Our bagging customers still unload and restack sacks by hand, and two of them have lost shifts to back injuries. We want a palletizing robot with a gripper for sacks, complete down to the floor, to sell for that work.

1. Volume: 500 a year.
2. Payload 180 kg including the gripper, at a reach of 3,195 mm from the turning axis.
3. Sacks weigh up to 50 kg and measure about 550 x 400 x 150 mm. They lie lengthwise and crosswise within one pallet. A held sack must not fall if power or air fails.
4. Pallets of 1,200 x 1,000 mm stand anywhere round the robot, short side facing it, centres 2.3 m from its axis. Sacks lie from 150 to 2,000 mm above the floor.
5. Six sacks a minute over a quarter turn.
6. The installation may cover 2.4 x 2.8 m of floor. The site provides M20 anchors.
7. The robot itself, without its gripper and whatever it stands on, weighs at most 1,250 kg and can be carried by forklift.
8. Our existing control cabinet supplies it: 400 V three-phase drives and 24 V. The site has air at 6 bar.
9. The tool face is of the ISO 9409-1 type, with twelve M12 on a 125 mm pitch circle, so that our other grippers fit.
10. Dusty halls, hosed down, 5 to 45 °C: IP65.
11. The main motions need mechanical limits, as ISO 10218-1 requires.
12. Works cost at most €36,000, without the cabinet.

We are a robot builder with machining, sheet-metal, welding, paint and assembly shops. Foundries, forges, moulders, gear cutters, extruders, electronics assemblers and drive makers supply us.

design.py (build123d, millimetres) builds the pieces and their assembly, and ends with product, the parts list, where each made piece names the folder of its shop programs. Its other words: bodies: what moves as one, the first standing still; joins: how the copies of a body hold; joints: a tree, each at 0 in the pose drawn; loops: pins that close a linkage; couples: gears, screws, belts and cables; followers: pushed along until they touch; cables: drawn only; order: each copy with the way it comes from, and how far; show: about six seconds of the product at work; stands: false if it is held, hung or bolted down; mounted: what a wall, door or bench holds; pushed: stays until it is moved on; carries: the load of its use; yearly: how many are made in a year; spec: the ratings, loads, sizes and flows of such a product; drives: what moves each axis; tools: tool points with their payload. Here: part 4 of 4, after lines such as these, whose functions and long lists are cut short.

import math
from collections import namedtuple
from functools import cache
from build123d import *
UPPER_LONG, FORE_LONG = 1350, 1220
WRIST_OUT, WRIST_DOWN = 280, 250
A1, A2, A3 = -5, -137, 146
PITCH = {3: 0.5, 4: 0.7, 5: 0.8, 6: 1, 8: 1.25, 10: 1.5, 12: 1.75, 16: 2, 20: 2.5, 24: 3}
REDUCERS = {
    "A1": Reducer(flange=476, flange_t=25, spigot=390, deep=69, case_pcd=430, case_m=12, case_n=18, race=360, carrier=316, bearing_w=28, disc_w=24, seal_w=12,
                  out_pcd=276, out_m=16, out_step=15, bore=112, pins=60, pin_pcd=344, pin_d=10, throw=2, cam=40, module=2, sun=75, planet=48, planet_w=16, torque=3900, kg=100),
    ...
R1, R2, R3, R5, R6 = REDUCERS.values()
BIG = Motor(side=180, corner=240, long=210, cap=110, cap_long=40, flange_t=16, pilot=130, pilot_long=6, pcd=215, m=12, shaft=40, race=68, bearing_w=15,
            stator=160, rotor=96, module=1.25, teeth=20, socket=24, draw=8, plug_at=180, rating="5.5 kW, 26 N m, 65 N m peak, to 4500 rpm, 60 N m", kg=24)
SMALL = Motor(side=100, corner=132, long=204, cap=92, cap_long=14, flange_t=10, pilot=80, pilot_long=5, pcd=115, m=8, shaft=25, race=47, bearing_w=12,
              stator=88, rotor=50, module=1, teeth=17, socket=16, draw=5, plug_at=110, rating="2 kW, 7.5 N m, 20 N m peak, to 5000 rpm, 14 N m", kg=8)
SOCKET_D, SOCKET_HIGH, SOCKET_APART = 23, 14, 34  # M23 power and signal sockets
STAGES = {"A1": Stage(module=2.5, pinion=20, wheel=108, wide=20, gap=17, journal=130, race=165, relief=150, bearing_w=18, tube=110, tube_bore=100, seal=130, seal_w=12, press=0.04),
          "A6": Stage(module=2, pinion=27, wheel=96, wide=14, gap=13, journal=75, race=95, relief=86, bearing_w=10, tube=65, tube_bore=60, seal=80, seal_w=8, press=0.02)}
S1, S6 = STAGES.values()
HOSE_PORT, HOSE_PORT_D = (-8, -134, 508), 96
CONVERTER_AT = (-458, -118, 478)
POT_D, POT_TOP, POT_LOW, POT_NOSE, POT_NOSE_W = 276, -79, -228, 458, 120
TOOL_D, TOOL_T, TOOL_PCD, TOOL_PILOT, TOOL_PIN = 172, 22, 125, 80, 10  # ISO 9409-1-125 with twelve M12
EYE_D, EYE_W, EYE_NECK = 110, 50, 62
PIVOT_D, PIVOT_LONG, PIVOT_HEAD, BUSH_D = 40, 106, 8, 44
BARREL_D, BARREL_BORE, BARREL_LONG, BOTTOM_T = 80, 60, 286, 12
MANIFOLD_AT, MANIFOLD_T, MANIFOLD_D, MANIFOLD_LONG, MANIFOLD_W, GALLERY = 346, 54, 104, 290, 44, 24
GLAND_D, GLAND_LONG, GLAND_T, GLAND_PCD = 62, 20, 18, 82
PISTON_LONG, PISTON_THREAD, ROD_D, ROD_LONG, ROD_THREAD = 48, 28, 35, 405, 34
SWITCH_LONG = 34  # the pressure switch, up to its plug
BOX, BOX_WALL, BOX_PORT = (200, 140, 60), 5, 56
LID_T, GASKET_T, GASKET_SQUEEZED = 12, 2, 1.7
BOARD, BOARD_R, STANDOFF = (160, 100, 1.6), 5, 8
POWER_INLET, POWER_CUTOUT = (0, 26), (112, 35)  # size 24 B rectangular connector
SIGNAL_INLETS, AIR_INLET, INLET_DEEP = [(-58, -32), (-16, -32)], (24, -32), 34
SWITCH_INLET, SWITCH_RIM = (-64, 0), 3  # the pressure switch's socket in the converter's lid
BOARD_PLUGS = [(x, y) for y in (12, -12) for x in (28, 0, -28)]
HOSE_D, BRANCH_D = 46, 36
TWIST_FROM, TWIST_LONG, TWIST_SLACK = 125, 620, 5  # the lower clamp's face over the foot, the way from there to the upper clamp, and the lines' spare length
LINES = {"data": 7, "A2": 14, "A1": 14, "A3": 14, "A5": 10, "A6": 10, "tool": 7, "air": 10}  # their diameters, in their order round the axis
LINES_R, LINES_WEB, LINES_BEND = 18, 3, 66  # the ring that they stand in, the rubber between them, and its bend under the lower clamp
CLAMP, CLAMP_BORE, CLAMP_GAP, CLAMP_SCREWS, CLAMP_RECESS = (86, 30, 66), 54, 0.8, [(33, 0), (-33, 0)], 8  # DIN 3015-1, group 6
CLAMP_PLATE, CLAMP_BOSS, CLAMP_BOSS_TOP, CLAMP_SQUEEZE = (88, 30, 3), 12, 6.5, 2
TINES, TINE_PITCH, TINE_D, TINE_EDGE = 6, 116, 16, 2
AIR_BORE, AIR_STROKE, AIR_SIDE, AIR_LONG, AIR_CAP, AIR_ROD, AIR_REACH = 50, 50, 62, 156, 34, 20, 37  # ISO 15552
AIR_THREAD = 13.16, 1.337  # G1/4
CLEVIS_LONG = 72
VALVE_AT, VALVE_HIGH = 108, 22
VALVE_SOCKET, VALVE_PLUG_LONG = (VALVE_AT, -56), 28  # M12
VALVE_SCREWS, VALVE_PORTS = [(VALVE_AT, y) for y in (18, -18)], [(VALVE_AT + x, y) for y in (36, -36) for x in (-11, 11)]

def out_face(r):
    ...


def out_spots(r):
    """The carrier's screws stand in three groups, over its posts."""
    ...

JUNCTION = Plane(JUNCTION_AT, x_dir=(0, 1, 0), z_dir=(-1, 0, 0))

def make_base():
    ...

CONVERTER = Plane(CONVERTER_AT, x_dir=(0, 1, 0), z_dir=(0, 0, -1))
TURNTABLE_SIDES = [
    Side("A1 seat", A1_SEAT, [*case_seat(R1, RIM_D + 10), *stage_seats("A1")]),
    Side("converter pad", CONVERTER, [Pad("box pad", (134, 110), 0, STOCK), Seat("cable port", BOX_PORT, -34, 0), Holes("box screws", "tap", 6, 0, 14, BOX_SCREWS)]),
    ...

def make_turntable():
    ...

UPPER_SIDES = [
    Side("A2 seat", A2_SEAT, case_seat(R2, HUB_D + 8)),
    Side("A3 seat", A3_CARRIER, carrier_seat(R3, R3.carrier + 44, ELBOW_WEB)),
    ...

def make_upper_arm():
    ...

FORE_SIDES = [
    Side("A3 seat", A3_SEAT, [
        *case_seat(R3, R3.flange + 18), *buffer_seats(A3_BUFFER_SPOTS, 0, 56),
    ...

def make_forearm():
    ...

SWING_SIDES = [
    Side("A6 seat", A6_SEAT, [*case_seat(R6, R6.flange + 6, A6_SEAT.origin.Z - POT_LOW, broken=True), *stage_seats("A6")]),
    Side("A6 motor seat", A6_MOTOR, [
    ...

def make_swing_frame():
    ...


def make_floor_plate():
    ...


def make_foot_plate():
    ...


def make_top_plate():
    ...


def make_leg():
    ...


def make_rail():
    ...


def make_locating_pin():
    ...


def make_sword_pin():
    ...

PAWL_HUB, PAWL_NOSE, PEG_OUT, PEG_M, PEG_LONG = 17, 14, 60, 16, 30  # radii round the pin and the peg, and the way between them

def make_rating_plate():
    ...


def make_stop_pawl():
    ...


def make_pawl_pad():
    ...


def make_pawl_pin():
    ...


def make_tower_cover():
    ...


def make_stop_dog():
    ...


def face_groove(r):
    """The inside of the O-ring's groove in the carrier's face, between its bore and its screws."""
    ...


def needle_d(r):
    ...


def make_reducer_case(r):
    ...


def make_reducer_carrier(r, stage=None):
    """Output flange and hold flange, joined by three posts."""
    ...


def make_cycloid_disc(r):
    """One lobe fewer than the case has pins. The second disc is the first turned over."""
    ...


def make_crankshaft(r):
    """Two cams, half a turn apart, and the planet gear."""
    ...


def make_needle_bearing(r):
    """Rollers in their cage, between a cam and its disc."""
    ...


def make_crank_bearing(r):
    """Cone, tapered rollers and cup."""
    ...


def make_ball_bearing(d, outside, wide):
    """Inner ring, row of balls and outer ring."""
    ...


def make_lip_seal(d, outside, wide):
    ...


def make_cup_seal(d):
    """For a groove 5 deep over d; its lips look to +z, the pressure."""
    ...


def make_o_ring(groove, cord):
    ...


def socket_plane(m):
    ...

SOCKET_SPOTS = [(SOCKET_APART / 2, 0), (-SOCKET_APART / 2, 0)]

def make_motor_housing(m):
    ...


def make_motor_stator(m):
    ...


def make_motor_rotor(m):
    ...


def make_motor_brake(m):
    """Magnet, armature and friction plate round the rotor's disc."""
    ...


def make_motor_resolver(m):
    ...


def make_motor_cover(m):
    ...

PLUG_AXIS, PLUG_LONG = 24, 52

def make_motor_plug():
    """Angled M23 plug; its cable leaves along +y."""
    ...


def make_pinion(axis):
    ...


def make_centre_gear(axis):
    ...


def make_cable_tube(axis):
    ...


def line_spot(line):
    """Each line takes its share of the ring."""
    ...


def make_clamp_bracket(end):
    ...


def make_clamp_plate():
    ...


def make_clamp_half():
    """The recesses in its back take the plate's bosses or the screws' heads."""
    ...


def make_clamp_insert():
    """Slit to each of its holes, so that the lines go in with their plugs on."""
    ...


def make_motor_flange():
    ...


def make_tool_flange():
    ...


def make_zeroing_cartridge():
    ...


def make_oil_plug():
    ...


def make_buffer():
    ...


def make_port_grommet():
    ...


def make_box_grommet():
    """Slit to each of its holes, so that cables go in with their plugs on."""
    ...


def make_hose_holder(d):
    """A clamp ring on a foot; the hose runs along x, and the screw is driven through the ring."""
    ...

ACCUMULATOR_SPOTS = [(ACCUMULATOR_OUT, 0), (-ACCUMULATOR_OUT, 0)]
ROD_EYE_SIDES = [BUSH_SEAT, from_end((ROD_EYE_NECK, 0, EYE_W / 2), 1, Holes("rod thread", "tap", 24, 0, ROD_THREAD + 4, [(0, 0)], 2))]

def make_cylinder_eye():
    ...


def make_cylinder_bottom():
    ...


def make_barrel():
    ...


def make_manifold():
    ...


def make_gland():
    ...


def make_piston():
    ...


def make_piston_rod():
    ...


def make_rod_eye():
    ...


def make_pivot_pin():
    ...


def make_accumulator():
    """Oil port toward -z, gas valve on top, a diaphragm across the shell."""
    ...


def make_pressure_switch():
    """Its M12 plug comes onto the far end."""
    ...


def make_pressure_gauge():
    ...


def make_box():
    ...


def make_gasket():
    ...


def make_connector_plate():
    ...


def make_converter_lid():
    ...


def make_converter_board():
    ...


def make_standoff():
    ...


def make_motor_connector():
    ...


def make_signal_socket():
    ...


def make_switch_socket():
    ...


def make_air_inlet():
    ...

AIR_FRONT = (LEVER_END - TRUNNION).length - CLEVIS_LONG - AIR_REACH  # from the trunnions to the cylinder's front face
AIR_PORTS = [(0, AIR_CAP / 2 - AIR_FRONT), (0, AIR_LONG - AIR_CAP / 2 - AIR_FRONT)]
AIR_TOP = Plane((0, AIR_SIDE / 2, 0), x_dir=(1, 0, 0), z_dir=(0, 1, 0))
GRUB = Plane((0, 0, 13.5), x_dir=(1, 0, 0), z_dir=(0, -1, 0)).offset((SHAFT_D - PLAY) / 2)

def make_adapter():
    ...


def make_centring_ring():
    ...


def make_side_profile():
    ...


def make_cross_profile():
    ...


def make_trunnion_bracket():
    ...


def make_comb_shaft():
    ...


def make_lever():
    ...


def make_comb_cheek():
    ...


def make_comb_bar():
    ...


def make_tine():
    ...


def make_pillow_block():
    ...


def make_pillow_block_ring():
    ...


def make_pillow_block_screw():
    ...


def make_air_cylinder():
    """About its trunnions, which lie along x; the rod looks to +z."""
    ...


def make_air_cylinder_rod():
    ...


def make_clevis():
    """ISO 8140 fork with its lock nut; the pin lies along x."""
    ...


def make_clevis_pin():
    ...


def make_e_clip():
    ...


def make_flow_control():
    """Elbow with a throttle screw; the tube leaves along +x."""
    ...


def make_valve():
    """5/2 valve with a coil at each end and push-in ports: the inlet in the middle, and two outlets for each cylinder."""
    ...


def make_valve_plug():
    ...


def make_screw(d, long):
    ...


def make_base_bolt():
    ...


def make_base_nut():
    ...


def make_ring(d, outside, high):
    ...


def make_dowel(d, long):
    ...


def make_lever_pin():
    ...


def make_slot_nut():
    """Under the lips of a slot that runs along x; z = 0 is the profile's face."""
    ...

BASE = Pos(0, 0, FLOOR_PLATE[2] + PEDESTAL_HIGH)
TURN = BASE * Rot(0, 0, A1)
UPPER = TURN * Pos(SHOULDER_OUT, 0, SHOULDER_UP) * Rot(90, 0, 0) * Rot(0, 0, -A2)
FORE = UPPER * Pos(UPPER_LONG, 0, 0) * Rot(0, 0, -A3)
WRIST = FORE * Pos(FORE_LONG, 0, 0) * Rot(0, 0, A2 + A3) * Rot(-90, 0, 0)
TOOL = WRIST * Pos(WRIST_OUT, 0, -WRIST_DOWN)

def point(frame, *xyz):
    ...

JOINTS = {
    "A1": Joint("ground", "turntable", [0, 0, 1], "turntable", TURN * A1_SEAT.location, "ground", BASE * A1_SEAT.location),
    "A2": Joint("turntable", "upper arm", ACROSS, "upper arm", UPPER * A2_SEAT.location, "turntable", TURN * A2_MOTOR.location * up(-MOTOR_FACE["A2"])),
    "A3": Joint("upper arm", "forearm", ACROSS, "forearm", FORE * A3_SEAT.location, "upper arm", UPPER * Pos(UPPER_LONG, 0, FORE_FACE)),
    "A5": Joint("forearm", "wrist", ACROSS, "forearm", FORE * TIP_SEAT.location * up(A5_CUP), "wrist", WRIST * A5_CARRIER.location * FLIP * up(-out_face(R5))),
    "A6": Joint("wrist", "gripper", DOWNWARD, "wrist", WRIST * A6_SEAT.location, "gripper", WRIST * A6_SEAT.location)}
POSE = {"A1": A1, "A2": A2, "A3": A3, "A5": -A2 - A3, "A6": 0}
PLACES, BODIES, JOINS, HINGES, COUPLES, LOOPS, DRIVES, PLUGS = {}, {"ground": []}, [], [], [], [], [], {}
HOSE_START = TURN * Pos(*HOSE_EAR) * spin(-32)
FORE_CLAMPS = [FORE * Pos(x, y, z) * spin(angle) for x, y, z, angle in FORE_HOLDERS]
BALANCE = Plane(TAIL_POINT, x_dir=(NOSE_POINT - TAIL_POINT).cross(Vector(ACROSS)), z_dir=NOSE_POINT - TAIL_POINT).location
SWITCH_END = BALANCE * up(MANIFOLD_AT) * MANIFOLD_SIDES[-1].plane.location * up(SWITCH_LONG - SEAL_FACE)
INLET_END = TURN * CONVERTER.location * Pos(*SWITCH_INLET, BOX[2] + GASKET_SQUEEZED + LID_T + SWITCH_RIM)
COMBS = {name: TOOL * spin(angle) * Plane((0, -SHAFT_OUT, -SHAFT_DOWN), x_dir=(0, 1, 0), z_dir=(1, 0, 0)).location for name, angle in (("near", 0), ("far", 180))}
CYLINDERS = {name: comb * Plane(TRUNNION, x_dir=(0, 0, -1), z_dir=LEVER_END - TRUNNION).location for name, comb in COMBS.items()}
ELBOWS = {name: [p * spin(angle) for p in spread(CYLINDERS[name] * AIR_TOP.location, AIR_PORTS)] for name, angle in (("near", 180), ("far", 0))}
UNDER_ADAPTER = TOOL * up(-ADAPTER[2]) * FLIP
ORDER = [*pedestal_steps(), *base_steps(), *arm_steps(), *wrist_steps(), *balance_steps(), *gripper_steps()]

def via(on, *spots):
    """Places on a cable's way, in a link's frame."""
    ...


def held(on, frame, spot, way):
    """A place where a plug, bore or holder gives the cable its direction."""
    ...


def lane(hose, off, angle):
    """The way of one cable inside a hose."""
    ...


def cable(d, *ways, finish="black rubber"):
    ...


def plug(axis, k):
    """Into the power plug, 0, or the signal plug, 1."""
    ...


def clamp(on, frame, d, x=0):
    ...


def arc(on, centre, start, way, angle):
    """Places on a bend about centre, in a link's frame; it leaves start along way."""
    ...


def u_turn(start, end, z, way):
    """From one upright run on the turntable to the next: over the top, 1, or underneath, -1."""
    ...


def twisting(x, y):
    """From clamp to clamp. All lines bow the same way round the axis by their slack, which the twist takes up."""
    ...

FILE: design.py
def up_a1(line, inlet, drop, deep=12, dip=()):
    """From the connector plate under the fork slot, up through both clamps and the A1 tube, and over to drop, where it comes down in the turntable's well.
    dip: the places by which a line of the upper row gets under the fork slot and the others."""
    (x, y), low = line_spot(line), TWIST_FROM - CLAMP[1]
    way = held("ground", BASE * JUNCTION.location, (*inlet, GASKET_SQUEEZED + LID_T - deep), (0, 0, -1)) + via("ground", *dip)
    way += arc("ground", (-LINES_BEND, y, low), (-LINES_BEND, y, low - LINES_BEND - x), (1, 0, 0), 90)
    return way + twisting(x, y) + u_turn((x, y), drop, TWIST_FROM + TWIST_LONG + CLAMP[1], 1)


def from_board(k):
    """From a plug of the converter board, up through the port and forward into the turntable."""
    (x, y), box = BOARD_PLUGS[k], TURN * CONVERTER.location
    return (held("turntable", box, (x, y, BOX[2] + GASKET_SQUEEZED - STANDOFF - BOARD[2]), (0, 0, -1)) + held("turntable", box, (x / 2, y / 2, BOX_WALL), (0, 0, -1))
            + held("turntable", box, (x / 2, y / 2, -32), (0, 0, -1)) + held("turntable", box, (x / 2, 38, y / 2 - 70), (0, 1, 0)))


def power_pin(k):
    return POWER_INLET[0] + 20 * k, POWER_INLET[1]


def to_hose(knee, x, z):
    """Down the well beside the twisting lines, and out through the hose port."""
    return (held("turntable", TURN, knee, (0, 0, -1)) + held("turntable", TURN, (HOSE_PORT[0] + x, -112, HOSE_PORT[2] + z), (-0.2, -1, -0.8))
            + via("turntable", (x - 12, -160, 482 + z)))


def past_a1_motor(k):
    """The three signal cables that go up the arm."""
    return from_board(3 + k) + via("turntable", (-260, -108, 575 - 10 * k), (-110, -99, 548 - 10 * k), (-30 - k, -110, 520 - 10 * k), (-12 - 4 * k, -164, 478 - 8 * k))


def down_a6(x, sag):
    """Beside the branch hose, slack under A5, and down the A6 tube."""
    return (via("forearm", (320, 72 - x, 156), (440, 30 - x, 160), (770, -72 - x, 186), (920, -120 - sag / 2, 196), (1050, -150 - sag, 190), (1170, -165 - sag, 150))
            + via("wrist", (70, -120, -135 - x), (150, -112, -72 - x), (235 + x, -75, -32)) + held("wrist", WRIST, (WRIST_OUT - 8 + x, -4, POT_TOP - 5), (0, 0, -1))
            + held("gripper", TOOL, (x, 0, -55), (0, 0, -1)))


def to_a6(k):
    return via("forearm", (1120, -25 - 10 * k, 262), (1200, -96 - 10 * k, 252)) + via("wrist", (110, -208, -72 - 10 * k), (240 + 14 * k, -135, -64), (316 + 12 * k, -70 + 12 * k, -71)) + plug("A6", k)


def to_cylinder(side, k):
    """From the valve to the front port, 0, or the rear port, 1."""
    way, (x, y) = (-1, VALVE_PORTS[k]) if side == "near" else (1, VALVE_PORTS[2 + k])
    return (held("gripper", UNDER_ADAPTER, (x, y, VALVE_HIGH + 14), (0, 0, 1)) + via("gripper", (x, way * 105, -125), (x, way * 175, -45))
            + held(f"{side} cylinder", ELBOWS[side][k], (26, 0, 13), (-1, 0, 0)))


def to_reed_switch(side):
    way = -1 if side == "near" else 1
    return (held("gripper", UNDER_ADAPTER, (VALVE_AT, -way * 70, VALVE_HIGH - 1), (0, 0, 1)) + via("gripper", (95, way * 112, -88), (80, way * 160, -40), (62, way * 205, 85))
            + held(f"{side} cylinder", CYLINDERS[side], (way * 22, AIR_SIDE / 2 - 3, -70), (0, -0.4, -1)))


HOSE = (clamp("turntable", HOSE_START, HOSE_D, -20) + clamp("turntable", HOSE_START, HOSE_D, 20) + held("turntable", TURN, (182, -280, 450), (1, -0.3, 0.09))
        + held("upper arm", UPPER, (0, 0, 311), (1, -0.7, 0)) + via("upper arm", (128, -38, 306), (650, 0, 290), (1080, 4, 250), (1244, 0, 278), (UPPER_LONG, 0, 329))
        + via("forearm", (-75, 36, 340), (-138, 72, 320), (-192, 134, 232), (-142, 196, 124), (-28, 216, 88), (24, 212, 94))
        + clamp("forearm", FORE_CLAMPS[0], HOSE_D, -20) + clamp("forearm", FORE_CLAMPS[0], HOSE_D, 20))
BRANCH = (held("forearm", FORE, (290, 110, 152), (1, -0.26, 0.05)) + clamp("forearm", FORE_CLAMPS[1], BRANCH_D) + via("forearm", (770, -42, 196))
          + clamp("forearm", FORE_CLAMPS[2], BRANCH_D, -20) + clamp("forearm", FORE_CLAMPS[2], BRANCH_D, 20))
A1_LOOP, A1_PLUG = (-60, 110), point(TURN.inverse() * PLUGS["A1"][0], 0, PLUG_LONG, PLUG_AXIS)  # its own cable hangs in a loop under the A1 motor's plug

CABLES = [
    cable(HOSE_D, HOSE), cable(BRANCH_D, BRANCH),
    # Motors and brakes
    cable(LINES["A1"], up_a1("A1", power_pin(1), A1_LOOP), u_turn(A1_LOOP, A1_PLUG[:2], A1_PLUG[2] - 10, -1), plug("A1", 0)),
    cable(LINES["A2"], up_a1("A2", power_pin(2), (12, 110), dip=[(-214, 54, 40)]), via("turntable", (16, 146, 654), (30, 202, 618), (75, 285, 620), (195, 298, 650)), plug("A2", 0)),
    cable(LINES["A3"], up_a1("A3", power_pin(0), (-52, -86)), to_hose((-4, -90, 612), 0, 0), lane(HOSE, 0, 0),
          via("forearm", (320, 150, 146), (352, 210, 20), (280, 180, -100), (140, 128, -118)), plug("A3", 0)),
    cable(LINES["A5"], up_a1("A5", power_pin(-1), (-56, -62)), to_hose((-12, -54, 584), 8, -14), lane(HOSE, 14, 206), lane(BRANCH, 9, 0), plug("A5", 0)),
    cable(LINES["A6"], up_a1("A6", power_pin(-2), (-18, -84)), to_hose((-20, -64, 568), -8, -14), lane(HOSE, 14, 154), lane(BRANCH, 9, 180), to_a6(0)),
    # Data, and the resolvers with the motors' thermistors
    cable(LINES["data"], up_a1("data", SIGNAL_INLETS[0], (58, 32), INLET_DEEP, [(-262, -46, 54), (-170, -34, 16)]),
          via("turntable", (14, 68, 618), (-10, 76, 554), (-110, 112, 540), (-255, 104, 560), (-330, -30, 550)),
          [(on, at, -direction) for on, at, direction in from_board(0)[::-1]]),
    cable(7, from_board(1), via("turntable", (-260, -102, 595), (-110, -100, 572), (-56, -62, 556)), plug("A1", 1)),
    cable(7, from_board(2), via("turntable", (-318, -40, 562), (-250, 104, 575), (-110, 125, 585), (-10, 190, 605), (70, 285, 645), (195, 298, 682)), plug("A2", 1)),
    cable(7, past_a1_motor(0), lane(HOSE, 14, 0), via("forearm", (310, 165, 138), (338, 205, 20), (275, 190, -88), (120, 142, -108)), plug("A3", 1)),
    cable(7, past_a1_motor(1), lane(HOSE, 14, 51), lane(BRANCH, 9, 270), plug("A5", 1)),
    cable(7, past_a1_motor(2), lane(HOSE, 14, 103), lane(BRANCH, 9, 90), to_a6(1)),
    # The counterbalance's pressure switch: back along the barrel, down past the pivot, and up into the converter's lid
    cable(5, held("balance cylinder", SWITCH_END, (0, 0, VALVE_PLUG_LONG), (0, 0, 1)), held("balance cylinder", BALANCE, (-78, 112, 340), (0, 0, -1)),
          held("balance cylinder", BALANCE, (-50, 36, 225), (0, 0, -1)), held("balance cylinder", BALANCE, (-50, 36, 90), (0, 0, -1)),
          held("balance cylinder", BALANCE, (-96, 34, 8), (-1, 0, -0.2)), held("turntable", TURN, (-436, -252, 430), (0, 0, -1)),
          u_turn((-440, -246), (CONVERTER_AT[0], CONVERTER_AT[1] + SWITCH_INLET[0]), 363, -1), held("turntable", INLET_END, (0, 0, VALVE_PLUG_LONG), (0, 0, -1))),
    # The gripper's air, its valve and its reed switches
    cable(LINES["air"], up_a1("air", AIR_INLET, (-8, -76), dip=[(-262, 32, 48), (-164, -12, 36)]), to_hose((22, -62, 568), 16, -2), lane(HOSE, 14, 257),
          down_a6(7, 30), via("gripper", (58, 0, -106)), held("gripper", UNDER_ADAPTER, (VALVE_AT, 0, VALVE_HIGH + 14), (0, 0, -1))),
    cable(LINES["tool"], up_a1("tool", SIGNAL_INLETS[1], (-6, -64), INLET_DEEP, [(-262, -44, 70), (-162, -42, 36)]), to_hose((12, -48, 620), 12, 12), lane(HOSE, 14, 309),
          down_a6(-7, 0), via("gripper", (50, 28, -118)), held("gripper", UNDER_ADAPTER, (*VALVE_SOCKET, VALVE_HIGH + VALVE_PLUG_LONG), (0, 0, -1))),
    *[cable(8, to_cylinder(side, k)) for side in COMBS for k in (0, 1)], *[cable(3, to_reed_switch(side)) for side in COMBS],
]

# ================================================================ Parts list
ORANGE, BLACK, PALE = "#d9590f paint", "#1b1c1e paint", "#c9d3da paint"
IRON, CAST_ALUMINIUM, ALUMINIUM = "ductile iron", "aluminium A356", "aluminium 6061-T6"
S235, S355, C45, ALLOY, GEAR_STEEL = "mild steel S235", "structural steel S355", "steel C45", "alloy steel 42CrMo4", "case-hardening steel 16MnCr5"
WEAR_STEEL, SHEET_ALUMINIUM, EXTRUSION = "wear steel 450 HB", "aluminium 5052-H32", "aluminium 6063-T6"


def made(material, finish, *names):
    return {name: {"folder": name.lower().replace(" ", "_"), "material": material, "finish": finish} for name in names}


def bought(name, material, finish, grams, *threads):
    return {"bought": name, "material": material, "finish": finish, "grams": round(grams), **({"threads": sum(threads, [])} if threads else {})}


def thread(d, pitch, z0, z1, spots=((0, 0),), plane=Plane.XY, male=False):
    return [{"male": male, "d": d, "pitch": pitch, "from": point(plane.location, x, y, z0), "to": point(plane.location, x, y, z1)} for x, y in spots]


def steel_round(d, long):
    """Its grams."""
    return 0.00785 * math.pi / 4 * d ** 2 * long


def reducer_parts(axis):
    r = REDUCERS[axis]
    name, g = f"cycloidal reducer{', hollow' * (axis in STAGES)}, {r.flange} across, {r.pins} pins, {r.torque} N m", r.kg * 1000
    parts = {"reducer case": bought(name, "steel", ORANGE if axis in ("A1", "A5") else "blackened steel", 0.3 * g),
             "reducer carrier": bought(name, "steel", "blackened steel", 0.39 * g, thread(r.out_m, PITCH[r.out_m], out_face(r), out_face(r) - 2 * r.out_m, out_spots(r))),
             "cycloid disc": bought(name, "bearing steel 100Cr6", "bright steel", 0.085 * g),
             "crankshaft": bought(name, "steel", "bright steel", steel_round(r.module * r.planet, r.planet_w) + steel_round(0.7 * r.cam, 2 * (r.bearing_w + r.disc_w))),
             "main bearing": bought(name, "bearing steel 100Cr6", "bright steel", 0.04 * g), "output seal": bought(name, "rubber FKM", "brown rubber", 0.002 * g),
             "crank bearing": bought(name, "bearing steel 100Cr6", "bright steel", steel_round(r.cam, 0.2 * r.cam)),
             "needle bearing": bought(name, "bearing steel 100Cr6", "bright steel", 16 * steel_round(needle_d(r), r.disc_w)),
             "case O-ring": bought(name, "rubber NBR", "black rubber", 8), "face O-ring": bought(name, "rubber NBR", "black rubber", face_groove(r) / 35)}
    if axis in STAGES:
        parts["input bearing"] = bought(name, "bearing steel 100Cr6", "bright steel", 0.008 * g)
    return {f"{axis} {part}": entry for part, entry in parts.items()}


def motor_parts(size, m):
    name, g, floor = f"AC servo motor {m.side} square, 400 V, {m.rating} brake 24 V, resolver and thermistor", m.kg * 1000, m.pilot_long - m.socket
    parts = {"housing": bought(name, "aluminium", "#1d2229 paint", 0.22 * g, thread(SOCKET_D, 1, 2, SOCKET_HIGH, SOCKET_SPOTS, socket_plane(m), True)),
             "stator": bought(name, "electrical steel and copper", "copper", 0.34 * g),
             "rotor": bought(name, "steel", "bright steel", 0.22 * g, thread(m.draw, PITCH[m.draw], floor, floor - 3 * m.draw)),
             "brake": bought(name, "steel", "zinc steel", 0.13 * g), "resolver": bought(name, "steel", "copper", 0.015 * g),
             "cover": bought(name, "aluminium", "#1d2229 paint", 0.055 * g), "bearing": bought(name, "bearing steel 100Cr6", "bright steel", 0.009 * g),
             "seal": bought(name, "rubber FKM", "brown rubber", 8), "O-ring": bought(name, "rubber NBR", "black rubber", 2)}
    return {f"{size} motor {part}": entry for part, entry in parts.items()}


AIR_CYLINDER = "ISO air cylinder 50 x 50 with front trunnions, magnetic piston and reed switch, 1180 N at 6 bar"
PILLOW_BLOCK = "pillow block UCP204 with grub screws, shaft 20"
PIECES = {
    **made(S235, "#24272b paint", "Floor plate"), **made(S235, PALE, "Foot plate", "Leg", "Rail", "Top plate"),
    **made(C45, "blackened steel", "Locating pin", "Sword pin", "Zeroing cartridge", "Centring ring"), **made(IRON, "blackened steel", "Gland"), **made(IRON, "bright steel", "Piston"),
    **made(IRON, BLACK, "Base"), **made(IRON, ORANGE, "Turntable", "Upper arm"), **made(CAST_ALUMINIUM, ORANGE, "Forearm", "Swing frame"),
    **made(ALUMINIUM, ORANGE, "Motor flange"), **made(SHEET_ALUMINIUM, "white paint", "Rating plate"),
    **made(WEAR_STEEL, BLACK, "Stop dog"), **made(S355, BLACK, "Stop pawl", "Tower cover", "Cylinder eye", "Cylinder bottom", "Barrel", "Manifold", "Rod eye"),
    **made(S235, BLACK, "Lower clamp bracket", "Upper clamp bracket"),
    **made(GEAR_STEEL, "bright steel", *[f"{axis} pinion" for axis in REDUCERS], *[f"{axis} centre gear" for axis in STAGES]),
    **made(S355, "blackened steel", *[f"{axis} cable tube" for axis in STAGES], "Lever"),
    **made(ALLOY, "blackened steel", "Tool flange", "Pivot pin", "Pawl pin", "Comb shaft"), **made(ALLOY, "chrome", "Piston rod"),
    **made(CAST_ALUMINIUM, BLACK, "Box"), **made(SHEET_ALUMINIUM, BLACK, "Connector plate", "Converter lid"),
    **made("rubber NBR", "black rubber", "Gasket"), **made("rubber PU", "black rubber", "Pawl pad"), **made("FR4", "green plastic", "Converter board"),
    **made(ALUMINIUM, "anodised aluminium", "Adapter"), **made(EXTRUSION, "anodised aluminium", "Side profile", "Cross profile"),
    **made(S235, "zinc steel", "Trunnion bracket"), **made(S355, "#dcdfdc paint", "Comb cheek", "Comb bar", "Tine"),
    **{name: entry for axis in REDUCERS for name, entry in reducer_parts(axis).items()}, **motor_parts("Large", BIG), **motor_parts("Small", SMALL),
    **{f"{axis} gear bearing": bought(f"thin-section ball bearing {s.journal} x {s.race} x {s.bearing_w}", "bearing steel 100Cr6", "bright steel", grams)
       for (axis, s), grams in zip(STAGES.items(), (930, 150))},
    **{f"{axis} tube seal": bought(f"rotary shaft seal {s.tube} x {s.seal} x {s.seal_w}", "rubber FKM", "brown rubber", s.tube / 2) for axis, s in STAGES.items()},
    "Power plug": bought("M23 angled power plug, keyed, 630 V 30 A", "zinc", "nickel", 130, thread(SOCKET_D, 1, 2, SOCKET_HIGH)),
    "Signal plug": bought("M23 angled signal plug, keyed, 12 poles", "zinc", "#66752c paint", 110, thread(SOCKET_D, 1, 2, SOCKET_HIGH)),
    "Oil plug": bought("magnetic screw plug M16x1.5 with bonded seal", "steel", "zinc steel", 25, thread(16, 1.5, 0, -12, male=True)),
    "Buffer": bought("polyurethane stop buffer 44 x 40 on a steel sleeve", "polyurethane and steel", "black plastic", 120),
    "Hose holder": bought(f"conduit holder for hose {HOSE_D}", "PA6", "black plastic", 90),
    "Branch holder": bought(f"conduit holder for hose {BRANCH_D}", "PA6", "black plastic", 70),
    "Port grommet": bought(f"open cable grommet for a hole of {HOSE_PORT_D}", "rubber NBR", "black rubber", 30),
    "Box grommet": bought(f"slit sealing grommet for a hole of {BOX_PORT} and six cables of 7, IP65", "rubber NBR", "black rubber", 60),
    "Cable clamp plate": bought("weld plate DIN 3015-1 group 6, M6", S235, BLACK, 65, thread(6, 1, CLAMP_BOSS_TOP, 0, CLAMP_SCREWS)),
    "Cable clamp half": bought(f"clamp half DIN 3015-1 group 6, bore {CLAMP_BORE}", "aluminium", "aluminium", 125),
    "Cable clamp insert": bought(f"slit multi-cable grommet for a bore of {CLAMP_BORE}, three lines of 14, three of 10 and two of 7", "rubber NBR", "black rubber", 60),
    "Pivot bush": bought("wrapped bush 40 x 44 x 50 with a woven PTFE liner, for heavy swivelling loads", "steel and PTFE fabric", "bronze", 100),
    "Piston seal": bought("hydraulic piston seal 60 x 50 x 7, 400 bar", "TPU", "blue rubber", 6),
    "Gland O-ring": bought("O-ring 57 x 3", "rubber NBR", "black rubber", 2),
    "Rod seal": bought("hydraulic rod seal 35 x 45 x 7, 400 bar", "TPU", "blue rubber", 4),
    "Accumulator": bought("diaphragm accumulator 0.95 l, nitrogen, 330 bar, M18x1.5 with bonded seal", "steel", BLACK, 4200, thread(18, 1.5, 0, -12, male=True)),
    "Pressure gauge": bought("pressure gauge 63, back entry M12x1.5 with bonded seal, 400 bar", "stainless steel", "white paint", 160, thread(12, 1.5, 0, -12, male=True)),
    "Pressure switch": bought("pressure switch M12x1.5 with bonded seal, set to 130 bar, 400 bar, 24 V, M12 connection", "steel", "zinc steel", 100,
                              thread(12, 1.5, 0, -12, male=True), thread(12, 1, SWITCH_LONG, SWITCH_LONG + 9, male=True)),
    "Switch socket": bought("M12 panel socket M16x1.5 with leads, keyed, 4 poles", "brass", "nickel", 25,
                            thread(16, 1.5, 0, -11, male=True), thread(12, 1, SWITCH_RIM, SWITCH_RIM + 9, male=True)),
    "Switch plug": bought("M12 cable plug, keyed, 4 poles, 24 V 2 A", "PA6", "black plastic", 15, thread(12, 1, 0, 9)),
    "Motor connector": bought("rectangular bulkhead connector size 24 B, 690 V 40 A", "aluminium", "grey paint", 380),
    "Signal socket": bought("M23 panel socket with cable gland, keyed, 17 poles", "zinc", "nickel", 85, thread(20, 1.5, 0, -12, male=True)),
    "Air inlet": bought("bulkhead push-in fitting M16x1.5 for tube 10", "brass", "nickel", 35, thread(16, 1.5, 0, -16, male=True)),
    "Standoff": bought("hexagon standoff M3 x 8, male and female", "brass", "brass", 2, thread(3, 0.5, 0, -5, male=True), thread(3, 0.5, STANDOFF, 2)),
    "Air cylinder": bought(AIR_CYLINDER, "aluminium", "anodised aluminium", 1300, thread(*AIR_THREAD, 0, -10, AIR_PORTS, AIR_TOP)),
    "Air cylinder rod": bought(AIR_CYLINDER, "chromed steel C45", "chrome", 480, thread(16, 1.5, AIR_FRONT + AIR_REACH, AIR_FRONT + AIR_REACH + 32, male=True)),
    "Clevis": bought("rod clevis ISO 8140 M16x1.5 with lock nut", "steel", "zinc steel", 320, thread(16, 1.5, -CLEVIS_LONG, -32)),
    "Clevis pin": bought("grooved clevis pin 16 x 37", "steel", "zinc steel", 65),
    "E-clip": {"bought": "DIN6799 12"},
    "Flow control": bought("one-way flow control elbow G1/4 for tube 8", "brass", "nickel", 45, thread(*AIR_THREAD, 0, -8, male=True)),
    "Valve": bought("pneumatic solenoid valve 5/2, bistable, 24 V DC 3 W, with inlet check valve, two sensor inputs, push-in fittings and silencers", "aluminium", "black plastic", 330,
                    thread(12, 1, VALVE_HIGH, VALVE_HIGH + 9, [VALVE_SOCKET], male=True)),
    "Valve plug": bought("M12 cable plug, keyed, 8 poles, 24 V 2 A", "PA6", "black plastic", 18, thread(12, 1, 0, 9)),
    "Pillow block": bought(PILLOW_BLOCK, "cast iron", "#23302c paint", 590),
    "Pillow block ring": bought(PILLOW_BLOCK, "bearing steel 100Cr6", "bright steel", 70, thread(5, 0.8, 4, 0, plane=GRUB)),
    "Pillow block screw": bought(PILLOW_BLOCK, "steel", "blackened steel", 1, thread(5, 0.8, 5, 0, male=True)),
    "Slot nut": bought("sliding block for slot 8, M8", "steel", "zinc steel", 16, thread(8, 1.25, -1, -11.6)),
    "Thick washer": bought("washer DIN 7349 8.4", "steel", "zinc steel", 9),
    "Base bolt": {"bought": "ISO4017 M24x100"}, "Base nut": {"bought": "ISO4032 M24"}, "Base washer": {"bought": "ISO7089 M24"},
    "Lever pin": bought("heavy slotted spring pin ISO 8752 6 x 40", "spring steel", "blackened steel", 6),
    "Tool dowel": {"bought": "ISO2338 10x20"}, "Wrist washer": {"bought": "ISO7089 M10"},
    **{name: {"bought": name.replace("Screw", "ISO4762")} for name in PLACES if name.startswith("Screw")},
}
PIECES["Piston rod"]["threads"] = thread(24, 2, -4, -PISTON_THREAD, male=True) + thread(24, 2, ROD_LONG + 4, ROD_LONG + ROD_THREAD, male=True)
PIECES["Piston"]["threads"] = thread(24, 2, 0, -PISTON_THREAD - 3.5)
PIECES["Rod eye"]["threads"] = thread(24, 2, 0, -ROD_THREAD - 4, plane=ROD_EYE_SIDES[1].plane)
PIECES["Zeroing cartridge"]["threads"] = thread(10, 1.5, -3, -11, male=True)
for casting, sides in (("Turntable", TURNTABLE_SIDES), ("Upper arm", UPPER_SIDES), ("Forearm", FORE_SIDES), ("Swing frame", SWING_SIDES)):
    PIECES[casting]["threads"] = [t for _, plane, cuts in sides for cut in cuts if cut.name == "cartridge" for t in thread(10, 1.5, cut.top, cut.top - cut.depth, cut.spots, plane)]


def at_work(a1, a2, a3, a6, grip, seconds):
    """A move to the controller's angles, with the flange kept level."""
    angles = {"A1": a1, "A2": a2, "A3": a3, "A5": -a2 - a3, "A6": a6}
    return {"move": {**{axis: angle - POSE[axis] for axis, angle in angles.items()}, "near grip": grip, "far grip": grip}, "seconds": seconds}


def copies(piece, shape):
    return [at * shape for at in PLACES[piece]]


if __name__ == "__main__":
    assembly = Compound(children=[
        *copies("Floor plate", make_floor_plate()),  # Floor plate
        *copies("Foot plate", make_foot_plate()),  # Foot plate
        *copies("Leg", make_leg()),  # Leg
        *copies("Rail", make_rail()),  # Rail
        *copies("Top plate", make_top_plate()),  # Top plate
        *copies("Locating pin", make_locating_pin()),  # Locating pin
        *copies("Sword pin", make_sword_pin()),  # Sword pin
        *copies("Turntable", make_turntable()),  # Turntable
        *copies("A1 tube seal", make_lip_seal(S1.tube, S1.seal, S1.seal_w)),  # A1 tube seal
        *copies("A1 gear bearing", make_ball_bearing(S1.journal, S1.race, S1.bearing_w)),  # A1 gear bearing
        *copies("A1 centre gear", make_centre_gear("A1")),  # A1 centre gear
        *copies("A1 reducer case", make_reducer_case(R1)),  # A1 reducer case
        *copies("A1 reducer carrier", make_reducer_carrier(R1, S1)),  # A1 reducer carrier
        *copies("A1 main bearing", make_ball_bearing(R1.carrier, R1.race, R1.bearing_w)),  # A1 main bearing
        *copies("A1 output seal", make_lip_seal(R1.carrier, R1.race, R1.seal_w)),  # A1 output seal
        *copies("A1 case O-ring", make_o_ring(R1.spigot - 4.8, 3)),  # A1 case O-ring
        *copies("A1 face O-ring", make_o_ring(face_groove(R1) + 1, 3)),  # A1 face O-ring
        *copies("A1 crank bearing", make_crank_bearing(R1)),  # A1 crank bearing
        *copies("A1 crankshaft", make_crankshaft(R1)),  # A1 crankshaft
        *copies("A1 needle bearing", make_needle_bearing(R1)),  # A1 needle bearing
        *copies("A1 cycloid disc", make_cycloid_disc(R1)),  # A1 cycloid disc
        *copies("A1 input bearing", make_ball_bearing(S1.journal, S1.race, S1.bearing_w)),  # A1 input bearing
        *copies("Stop dog", make_stop_dog()),  # Stop dog
        *copies("Box", make_box()),  # Box
        *copies("Box grommet", make_box_grommet()),  # Box grommet
        *copies("Port grommet", make_port_grommet()),  # Port grommet
        *copies("Gasket", make_gasket()),  # Gasket
        *copies("Converter lid", make_converter_lid()),  # Converter lid
        *copies("Standoff", make_standoff()),  # Standoff
        *copies("Converter board", make_converter_board()),  # Converter board
        *copies("Switch socket", make_switch_socket()),  # Switch socket
        *copies("Oil plug", make_oil_plug()),  # Oil plug
        *copies("Zeroing cartridge", make_zeroing_cartridge()),  # Zeroing cartridge
        *copies("Buffer", make_buffer()),  # Buffer
        *copies("Base", make_base()),  # Base
        *copies("A1 cable tube", make_cable_tube("A1")),  # A1 cable tube
        *copies("Rating plate", make_rating_plate()),  # Rating plate
        *copies("Pawl pin", make_pawl_pin()),  # Pawl pin
        *copies("Stop pawl", make_stop_pawl()),  # Stop pawl
        *copies("Pawl pad", make_pawl_pad()),  # Pawl pad
        *copies("Tower cover", make_tower_cover()),  # Tower cover
        *copies("Base bolt", make_base_bolt()),  # Base bolt
        *copies("Base washer", make_ring(25, 44, 4)),  # Base washer
        *copies("Base nut", make_base_nut()),  # Base nut
        *copies("Thick washer", make_ring(8.4, 21, 4)),  # Thick washer
        *copies("Connector plate", make_connector_plate()),  # Connector plate
        *copies("Motor connector", make_motor_connector()),  # Motor connector
        *copies("Signal socket", make_signal_socket()),  # Signal socket
        *copies("Air inlet", make_air_inlet()),  # Air inlet

        *copies("Large motor stator", make_motor_stator(BIG)),  # Large motor stator
        *copies("Large motor housing", make_motor_housing(BIG)),  # Large motor housing
        *copies("Large motor brake", make_motor_brake(BIG)),  # Large motor brake
        *copies("Large motor resolver", make_motor_resolver(BIG)),  # Large motor resolver
        *copies("Large motor cover", make_motor_cover(BIG)),  # Large motor cover
        *copies("Large motor bearing", make_ball_bearing(BIG.shaft, BIG.race, BIG.bearing_w)),  # Large motor bearing
        *copies("Large motor seal", make_lip_seal(BIG.shaft, BIG.shaft + 12, 7)),  # Large motor seal
        *copies("Large motor O-ring", make_o_ring(BIG.pilot - 3.2, 2)),  # Large motor O-ring
        *copies("Large motor rotor", make_motor_rotor(BIG)),  # Large motor rotor
        *copies("A1 pinion", make_pinion("A1")),  # A1 pinion
        *copies("Signal plug", make_motor_plug()),  # Signal plug
        *copies("Power plug", make_motor_plug()),  # Power plug
        *copies("Upper clamp bracket", make_clamp_bracket("Upper")),  # Upper clamp bracket
        *copies("Lower clamp bracket", make_clamp_bracket("Lower")),  # Lower clamp bracket
        *copies("Cable clamp plate", make_clamp_plate()),  # Cable clamp plate
        *copies("Cable clamp half", make_clamp_half()),  # Cable clamp half
        *copies("Cable clamp insert", make_clamp_insert()),  # Cable clamp insert
        *copies("Upper arm", make_upper_arm()),  # Upper arm
        *copies("A2 reducer case", make_reducer_case(R2)),  # A2 reducer case
        *copies("A2 reducer carrier", make_reducer_carrier(R2)),  # A2 reducer carrier
        *copies("A2 main bearing", make_ball_bearing(R2.carrier, R2.race, R2.bearing_w)),  # A2 main bearing
        *copies("A2 output seal", make_lip_seal(R2.carrier, R2.race, R2.seal_w)),  # A2 output seal
        *copies("A2 case O-ring", make_o_ring(R2.spigot - 4.8, 3)),  # A2 case O-ring
        *copies("A2 face O-ring", make_o_ring(face_groove(R2) + 1, 3)),  # A2 face O-ring
        *copies("A2 crank bearing", make_crank_bearing(R2)),  # A2 crank bearing
        *copies("A2 crankshaft", make_crankshaft(R2)),  # A2 crankshaft
        *copies("A2 needle bearing", make_needle_bearing(R2)),  # A2 needle bearing
        *copies("A2 cycloid disc", make_cycloid_disc(R2)),  # A2 cycloid disc
        *copies("A2 pinion", make_pinion("A2")),  # A2 pinion
        *copies("Forearm", make_forearm()),  # Forearm
        *copies("A3 reducer case", make_reducer_case(R3)),  # A3 reducer case
        *copies("A3 reducer carrier", make_reducer_carrier(R3)),  # A3 reducer carrier
        *copies("A3 main bearing", make_ball_bearing(R3.carrier, R3.race, R3.bearing_w)),  # A3 main bearing
        *copies("A3 output seal", make_lip_seal(R3.carrier, R3.race, R3.seal_w)),  # A3 output seal
        *copies("A3 case O-ring", make_o_ring(R3.spigot - 4.8, 3)),  # A3 case O-ring
        *copies("A3 face O-ring", make_o_ring(face_groove(R3) + 1, 3)),  # A3 face O-ring
        *copies("A3 crank bearing", make_crank_bearing(R3)),  # A3 crank bearing
        *copies("A3 crankshaft", make_crankshaft(R3)),  # A3 crankshaft
        *copies("A3 needle bearing", make_needle_bearing(R3)),  # A3 needle bearing
        *copies("A3 cycloid disc", make_cycloid_disc(R3)),  # A3 cycloid disc
        *copies("A3 pinion", make_pinion("A3")),  # A3 pinion
        *copies("Hose holder", make_hose_holder(HOSE_D)),  # Hose holder
        *copies("Branch holder", make_hose_holder(BRANCH_D)),  # Branch holder
        *copies("Motor flange", make_motor_flange()),  # Motor flange
        *copies("A5 reducer case", make_reducer_case(R5)),  # A5 reducer case
        *copies("A5 reducer carrier", make_reducer_carrier(R5)),  # A5 reducer carrier
        *copies("A5 main bearing", make_ball_bearing(R5.carrier, R5.race, R5.bearing_w)),  # A5 main bearing
        *copies("A5 output seal", make_lip_seal(R5.carrier, R5.race, R5.seal_w)),  # A5 output seal
        *copies("A5 case O-ring", make_o_ring(R5.spigot - 4.8, 3)),  # A5 case O-ring
        *copies("A5 face O-ring", make_o_ring(face_groove(R5) + 1, 3)),  # A5 face O-ring
        *copies("A5 crank bearing", make_crank_bearing(R5)),  # A5 crank bearing
        *copies("A5 crankshaft", make_crankshaft(R5)),  # A5 crankshaft
        *copies("A5 needle bearing", make_needle_bearing(R5)),  # A5 needle bearing
        *copies("A5 cycloid disc", make_cycloid_disc(R5)),  # A5 cycloid disc
        *copies("Small motor stator", make_motor_stator(SMALL)),  # Small motor stator
        *copies("Small motor housing", make_motor_housing(SMALL)),  # Small motor housing
        *copies("Small motor brake", make_motor_brake(SMALL)),  # Small motor brake
        *copies("Small motor resolver", make_motor_resolver(SMALL)),  # Small motor resolver
        *copies("Small motor cover", make_motor_cover(SMALL)),  # Small motor cover
        *copies("Small motor bearing", make_ball_bearing(SMALL.shaft, SMALL.race, SMALL.bearing_w)),  # Small motor bearing
        *copies("Small motor seal", make_lip_seal(SMALL.shaft, SMALL.shaft + 12, 7)),  # Small motor seal
        *copies("Small motor O-ring", make_o_ring(SMALL.pilot - 3.2, 2)),  # Small motor O-ring
        *copies("Small motor rotor", make_motor_rotor(SMALL)),  # Small motor rotor
        *copies("A5 pinion", make_pinion("A5")),  # A5 pinion
        *copies("Tool flange", make_tool_flange()),  # Tool flange
        *copies("A6 cable tube", make_cable_tube("A6")),  # A6 cable tube
        *copies("Swing frame", make_swing_frame()),  # Swing frame
        *copies("A6 tube seal", make_lip_seal(S6.tube, S6.seal, S6.seal_w)),  # A6 tube seal
        *copies("A6 gear bearing", make_ball_bearing(S6.journal, S6.race, S6.bearing_w)),  # A6 gear bearing
        *copies("A6 centre gear", make_centre_gear("A6")),  # A6 centre gear
        *copies("A6 reducer case", make_reducer_case(R6)),  # A6 reducer case
        *copies("A6 reducer carrier", make_reducer_carrier(R6, S6)),  # A6 reducer carrier
        *copies("A6 main bearing", make_ball_bearing(R6.carrier, R6.race, R6.bearing_w)),  # A6 main bearing
        *copies("A6 output seal", make_lip_seal(R6.carrier, R6.race, R6.seal_w)),  # A6 output seal
        *copies("A6 case O-ring", make_o_ring(R6.spigot - 4.8, 3)),  # A6 case O-ring
        *copies("A6 face O-ring", make_o_ring(face_groove(R6) + 1, 3)),  # A6 face O-ring
        *copies("A6 crank bearing", make_crank_bearing(R6)),  # A6 crank bearing
        *copies("A6 crankshaft", make_crankshaft(R6)),  # A6 crankshaft
        *copies("A6 needle bearing", make_needle_bearing(R6)),  # A6 needle bearing
        *copies("A6 cycloid disc", make_cycloid_disc(R6)),  # A6 cycloid disc
        *copies("A6 input bearing", make_ball_bearing(S6.journal, S6.race, S6.bearing_w)),  # A6 input bearing
        *copies("A6 pinion", make_pinion("A6")),  # A6 pinion
        *copies("Wrist washer", make_ring(10.5, 20, 2)),  # Wrist washer
        *copies("Piston rod", make_piston_rod()),  # Piston rod
        *copies("Piston", make_piston()),  # Piston
        *copies("Piston seal", make_cup_seal(BARREL_BORE - 10)),  # Piston seal
        *copies("Gland", make_gland()),  # Gland
        *copies("Gland O-ring", make_o_ring(GLAND_D - 4.8, 3)),  # Gland O-ring
        *copies("Rod seal", make_cup_seal(ROD_D)),  # Rod seal
        *copies("Barrel", make_barrel()),  # Barrel
        *copies("Manifold", make_manifold()),  # Manifold
        *copies("Cylinder bottom", make_cylinder_bottom()),  # Cylinder bottom
        *copies("Cylinder eye", make_cylinder_eye()),  # Cylinder eye
        *copies("Pivot bush", make_ring(PIVOT_D, BUSH_D, EYE_W)),  # Pivot bush
        *copies("Rod eye", make_rod_eye()),  # Rod eye
        *copies("Accumulator", make_accumulator()),  # Accumulator
        *copies("Pressure gauge", make_pressure_gauge()),  # Pressure gauge
        *copies("Pressure switch", make_pressure_switch()),  # Pressure switch
        *copies("Pivot pin", make_pivot_pin()),  # Pivot pin
        *copies("Switch plug", make_valve_plug()),  # Switch plug
        *copies("Comb shaft", make_comb_shaft()),  # Comb shaft
        *copies("Lever", make_lever()),  # Lever
        *copies("Lever pin", make_lever_pin()),  # Lever pin
        *copies("Pillow block", make_pillow_block()),  # Pillow block
        *copies("Pillow block ring", make_pillow_block_ring()),  # Pillow block ring
        *copies("Pillow block screw", make_pillow_block_screw()),  # Pillow block screw
        *copies("Air cylinder", make_air_cylinder()),  # Air cylinder
        *copies("Air cylinder rod", make_air_cylinder_rod()),  # Air cylinder rod
        *copies("Clevis", make_clevis()),  # Clevis
        *copies("Flow control", make_flow_control()),  # Flow control
        *copies("Trunnion bracket", make_trunnion_bracket()),  # Trunnion bracket
        *copies("Clevis pin", make_clevis_pin()),  # Clevis pin
        *copies("E-clip", make_e_clip()),  # E-clip
        *copies("Comb cheek", make_comb_cheek()),  # Comb cheek
        *copies("Comb bar", make_comb_bar()),  # Comb bar
        *copies("Tine", make_tine()),  # Tine
        *copies("Adapter", make_adapter()),  # Adapter
        *copies("Centring ring", make_centring_ring()),  # Centring ring
        *copies("Tool dowel", make_dowel(TOOL_PIN, 20)),  # Tool dowel
        *copies("Cross profile", make_cross_profile()),  # Cross profile
        *copies("Slot nut", make_slot_nut()),  # Slot nut
        *copies("Side profile", make_side_profile()),  # Side profile
        *copies("Valve", make_valve()),  # Valve
        *copies("Valve plug", make_valve_plug()),  # Valve plug
        *copies("Screw M3x6", make_screw(3, 6)),  # Screw M3x6
        *copies("Screw M4x12", make_screw(4, 12)),  # Screw M4x12
        *copies("Screw M4x30", make_screw(4, 30)),  # Screw M4x30
        *copies("Screw M5x25", make_screw(5, 25)),  # Screw M5x25
        *copies("Screw M5x60", make_screw(5, 60)),  # Screw M5x60
        *copies("Screw M5x65", make_screw(5, 65)),  # Screw M5x65
        *copies("Screw M6x16", make_screw(6, 16)),  # Screw M6x16
        *copies("Screw M6x30", make_screw(6, 30)),  # Screw M6x30
        *copies("Screw M6x60", make_screw(6, 60)),  # Screw M6x60
        *copies("Screw M8x16", make_screw(8, 16)),  # Screw M8x16
        *copies("Screw M8x20", make_screw(8, 20)),  # Screw M8x20
        *copies("Screw M8x25", make_screw(8, 25)),  # Screw M8x25
        *copies("Screw M8x30", make_screw(8, 30)),  # Screw M8x30
        *copies("Screw M8x65", make_screw(8, 65)),  # Screw M8x65
        *copies("Screw M8x90", make_screw(8, 90)),  # Screw M8x90
        *copies("Screw M8x100", make_screw(8, 100)),  # Screw M8x100
        *copies("Screw M8x120", make_screw(8, 120)),  # Screw M8x120
        *copies("Screw M8x200", make_screw(8, 200)),  # Screw M8x200
        *copies("Screw M10x25", make_screw(10, 25)),  # Screw M10x25
        *copies("Screw M10x55", make_screw(10, 55)),  # Screw M10x55
        *copies("Screw M12x35", make_screw(12, 35)),  # Screw M12x35
        *copies("Screw M12x40", make_screw(12, 40)),  # Screw M12x40
        *copies("Screw M12x45", make_screw(12, 45)),  # Screw M12x45
        *copies("Screw M12x50", make_screw(12, 50)),  # Screw M12x50
        *copies("Screw M12x65", make_screw(12, 65)),  # Screw M12x65
        *copies("Screw M12x120", make_screw(12, 120)),  # Screw M12x120
        *copies("Screw M16x30", make_screw(16, 30)),  # Screw M16x30
        *copies("Screw M16x45", make_screw(16, 45)),  # Screw M16x45
        *copies("Screw M16x50", make_screw(16, 50)),  # Screw M16x50
        *copies("Screw M16x55", make_screw(16, 55)),  # Screw M16x55
        *copies("Screw M16x65", make_screw(16, 65)),  # Screw M16x65
    ])

product = {
    "name": "Five-axis palletizing robot with sack gripper",
    "yearly": 500,
    "pieces": PIECES,
    "bodies": BODIES,
    "joins": JOINS,
    "joints": sorted(HINGES, key=lambda joint: joint["name"] not in JOINTS),
    "couples": COUPLES,  # each train is written from the axis back to the rotor that drives it
    "loops": LOOPS,
    "followers": [{"joint": "A1 pawl", "between": [f"Screw M{PEG_M}x{PEG_LONG}-1", "Stop dog-1"], "pushed": True}],
    "drives": DRIVES,
    "tools": [{"on": "Tool flange-1", "at": point(TOOL), "payload_kg": 180}],
    # The cabinet (400 V three-phase, 25 A) holds the amplifiers, brake outputs and the two-channel stop circuit, which cuts the drives and drops the brakes.
    # Motor rails: one amplifier each, 400 V; A1, A2, A3 take 19 A (47 A peak) on 4 x 4 mm2, A5, A6 take 6 A (16 A peak) on 4 x 1.5 mm2; motor connector to power plug.
    # Brake rail: 24 V, 5 A from the cabinet's brake outputs, on a pair of 1 mm2 in each motor cable.
    # Logic rail: 24 V, 0.3 A from the cabinet, with the RS-485 pair in the data cable, from the first signal socket to J1 of the converter board.
    # Resolvers and thermistors: one signal cable each, from J2 to J6 of the board to the signal plugs; an amplifier trips on overcurrent or a hot winding.
    # Pressure switch: 24 V from J7 of the board, by the socket in its lid; closed above 130 bar. The cabinet stops the robot when it opens or its cable breaks.
    # Tool rail: 24 V, 0.5 A from the cabinet's I/O, second signal socket to the valve's coils and on to the cylinders' reed switches. Air: 6 bar, inlet to valve.
    # Earth: 16 mm2 from the cabinet to the screw on the base's foot, and a core in each motor cable to the motor's housing and its link.
    # The eight lines through A1 are torsion-rated for 360 degrees a metre: shielded PUR robot cables and a PU robot air hose, greased between the clamps.
    "cables": CABLES,
    "order": ORDER,
    "show": [at_work(-50, -75, 105, -40, AIR_STROKE, 1.3), at_work(-50, -48, 112, -40, AIR_STROKE, 0.7), at_work(-50, -48, 112, -40, 0, 0.5), at_work(-50, -85, 105, -40, 0, 0.7),
             at_work(45, -70, 100, 30, 0, 1.4), at_work(45, -70, 100, 30, AIR_STROKE, 0.5), at_work(A1, A2, A3, 0, 0, 1.2)],
    "carries": [{"on": [f"Tine-{k + 1}" for k in range(2 * TINES)], "newtons": 500}],  # a sack of 50 kg
    "stands": False,
    "mounted": ["Floor plate-1"],  # by eight anchors, which belong to the site
    "spec": {"grams": (1093 + 44 + 525 + 810) * 1000, "volts": 400, "ip": 65,
             "flows": [{"of": "oil", "bar": 200, "in": point(BALANCE, x, y, MANIFOLD_AT + GALLERY), "out": point(BALANCE, (ROD_D + BARREL_BORE) / 4, 0, MANIFOLD_AT), "bore": 8}
                       for x, y in ACCUMULATOR_SPOTS]},
}
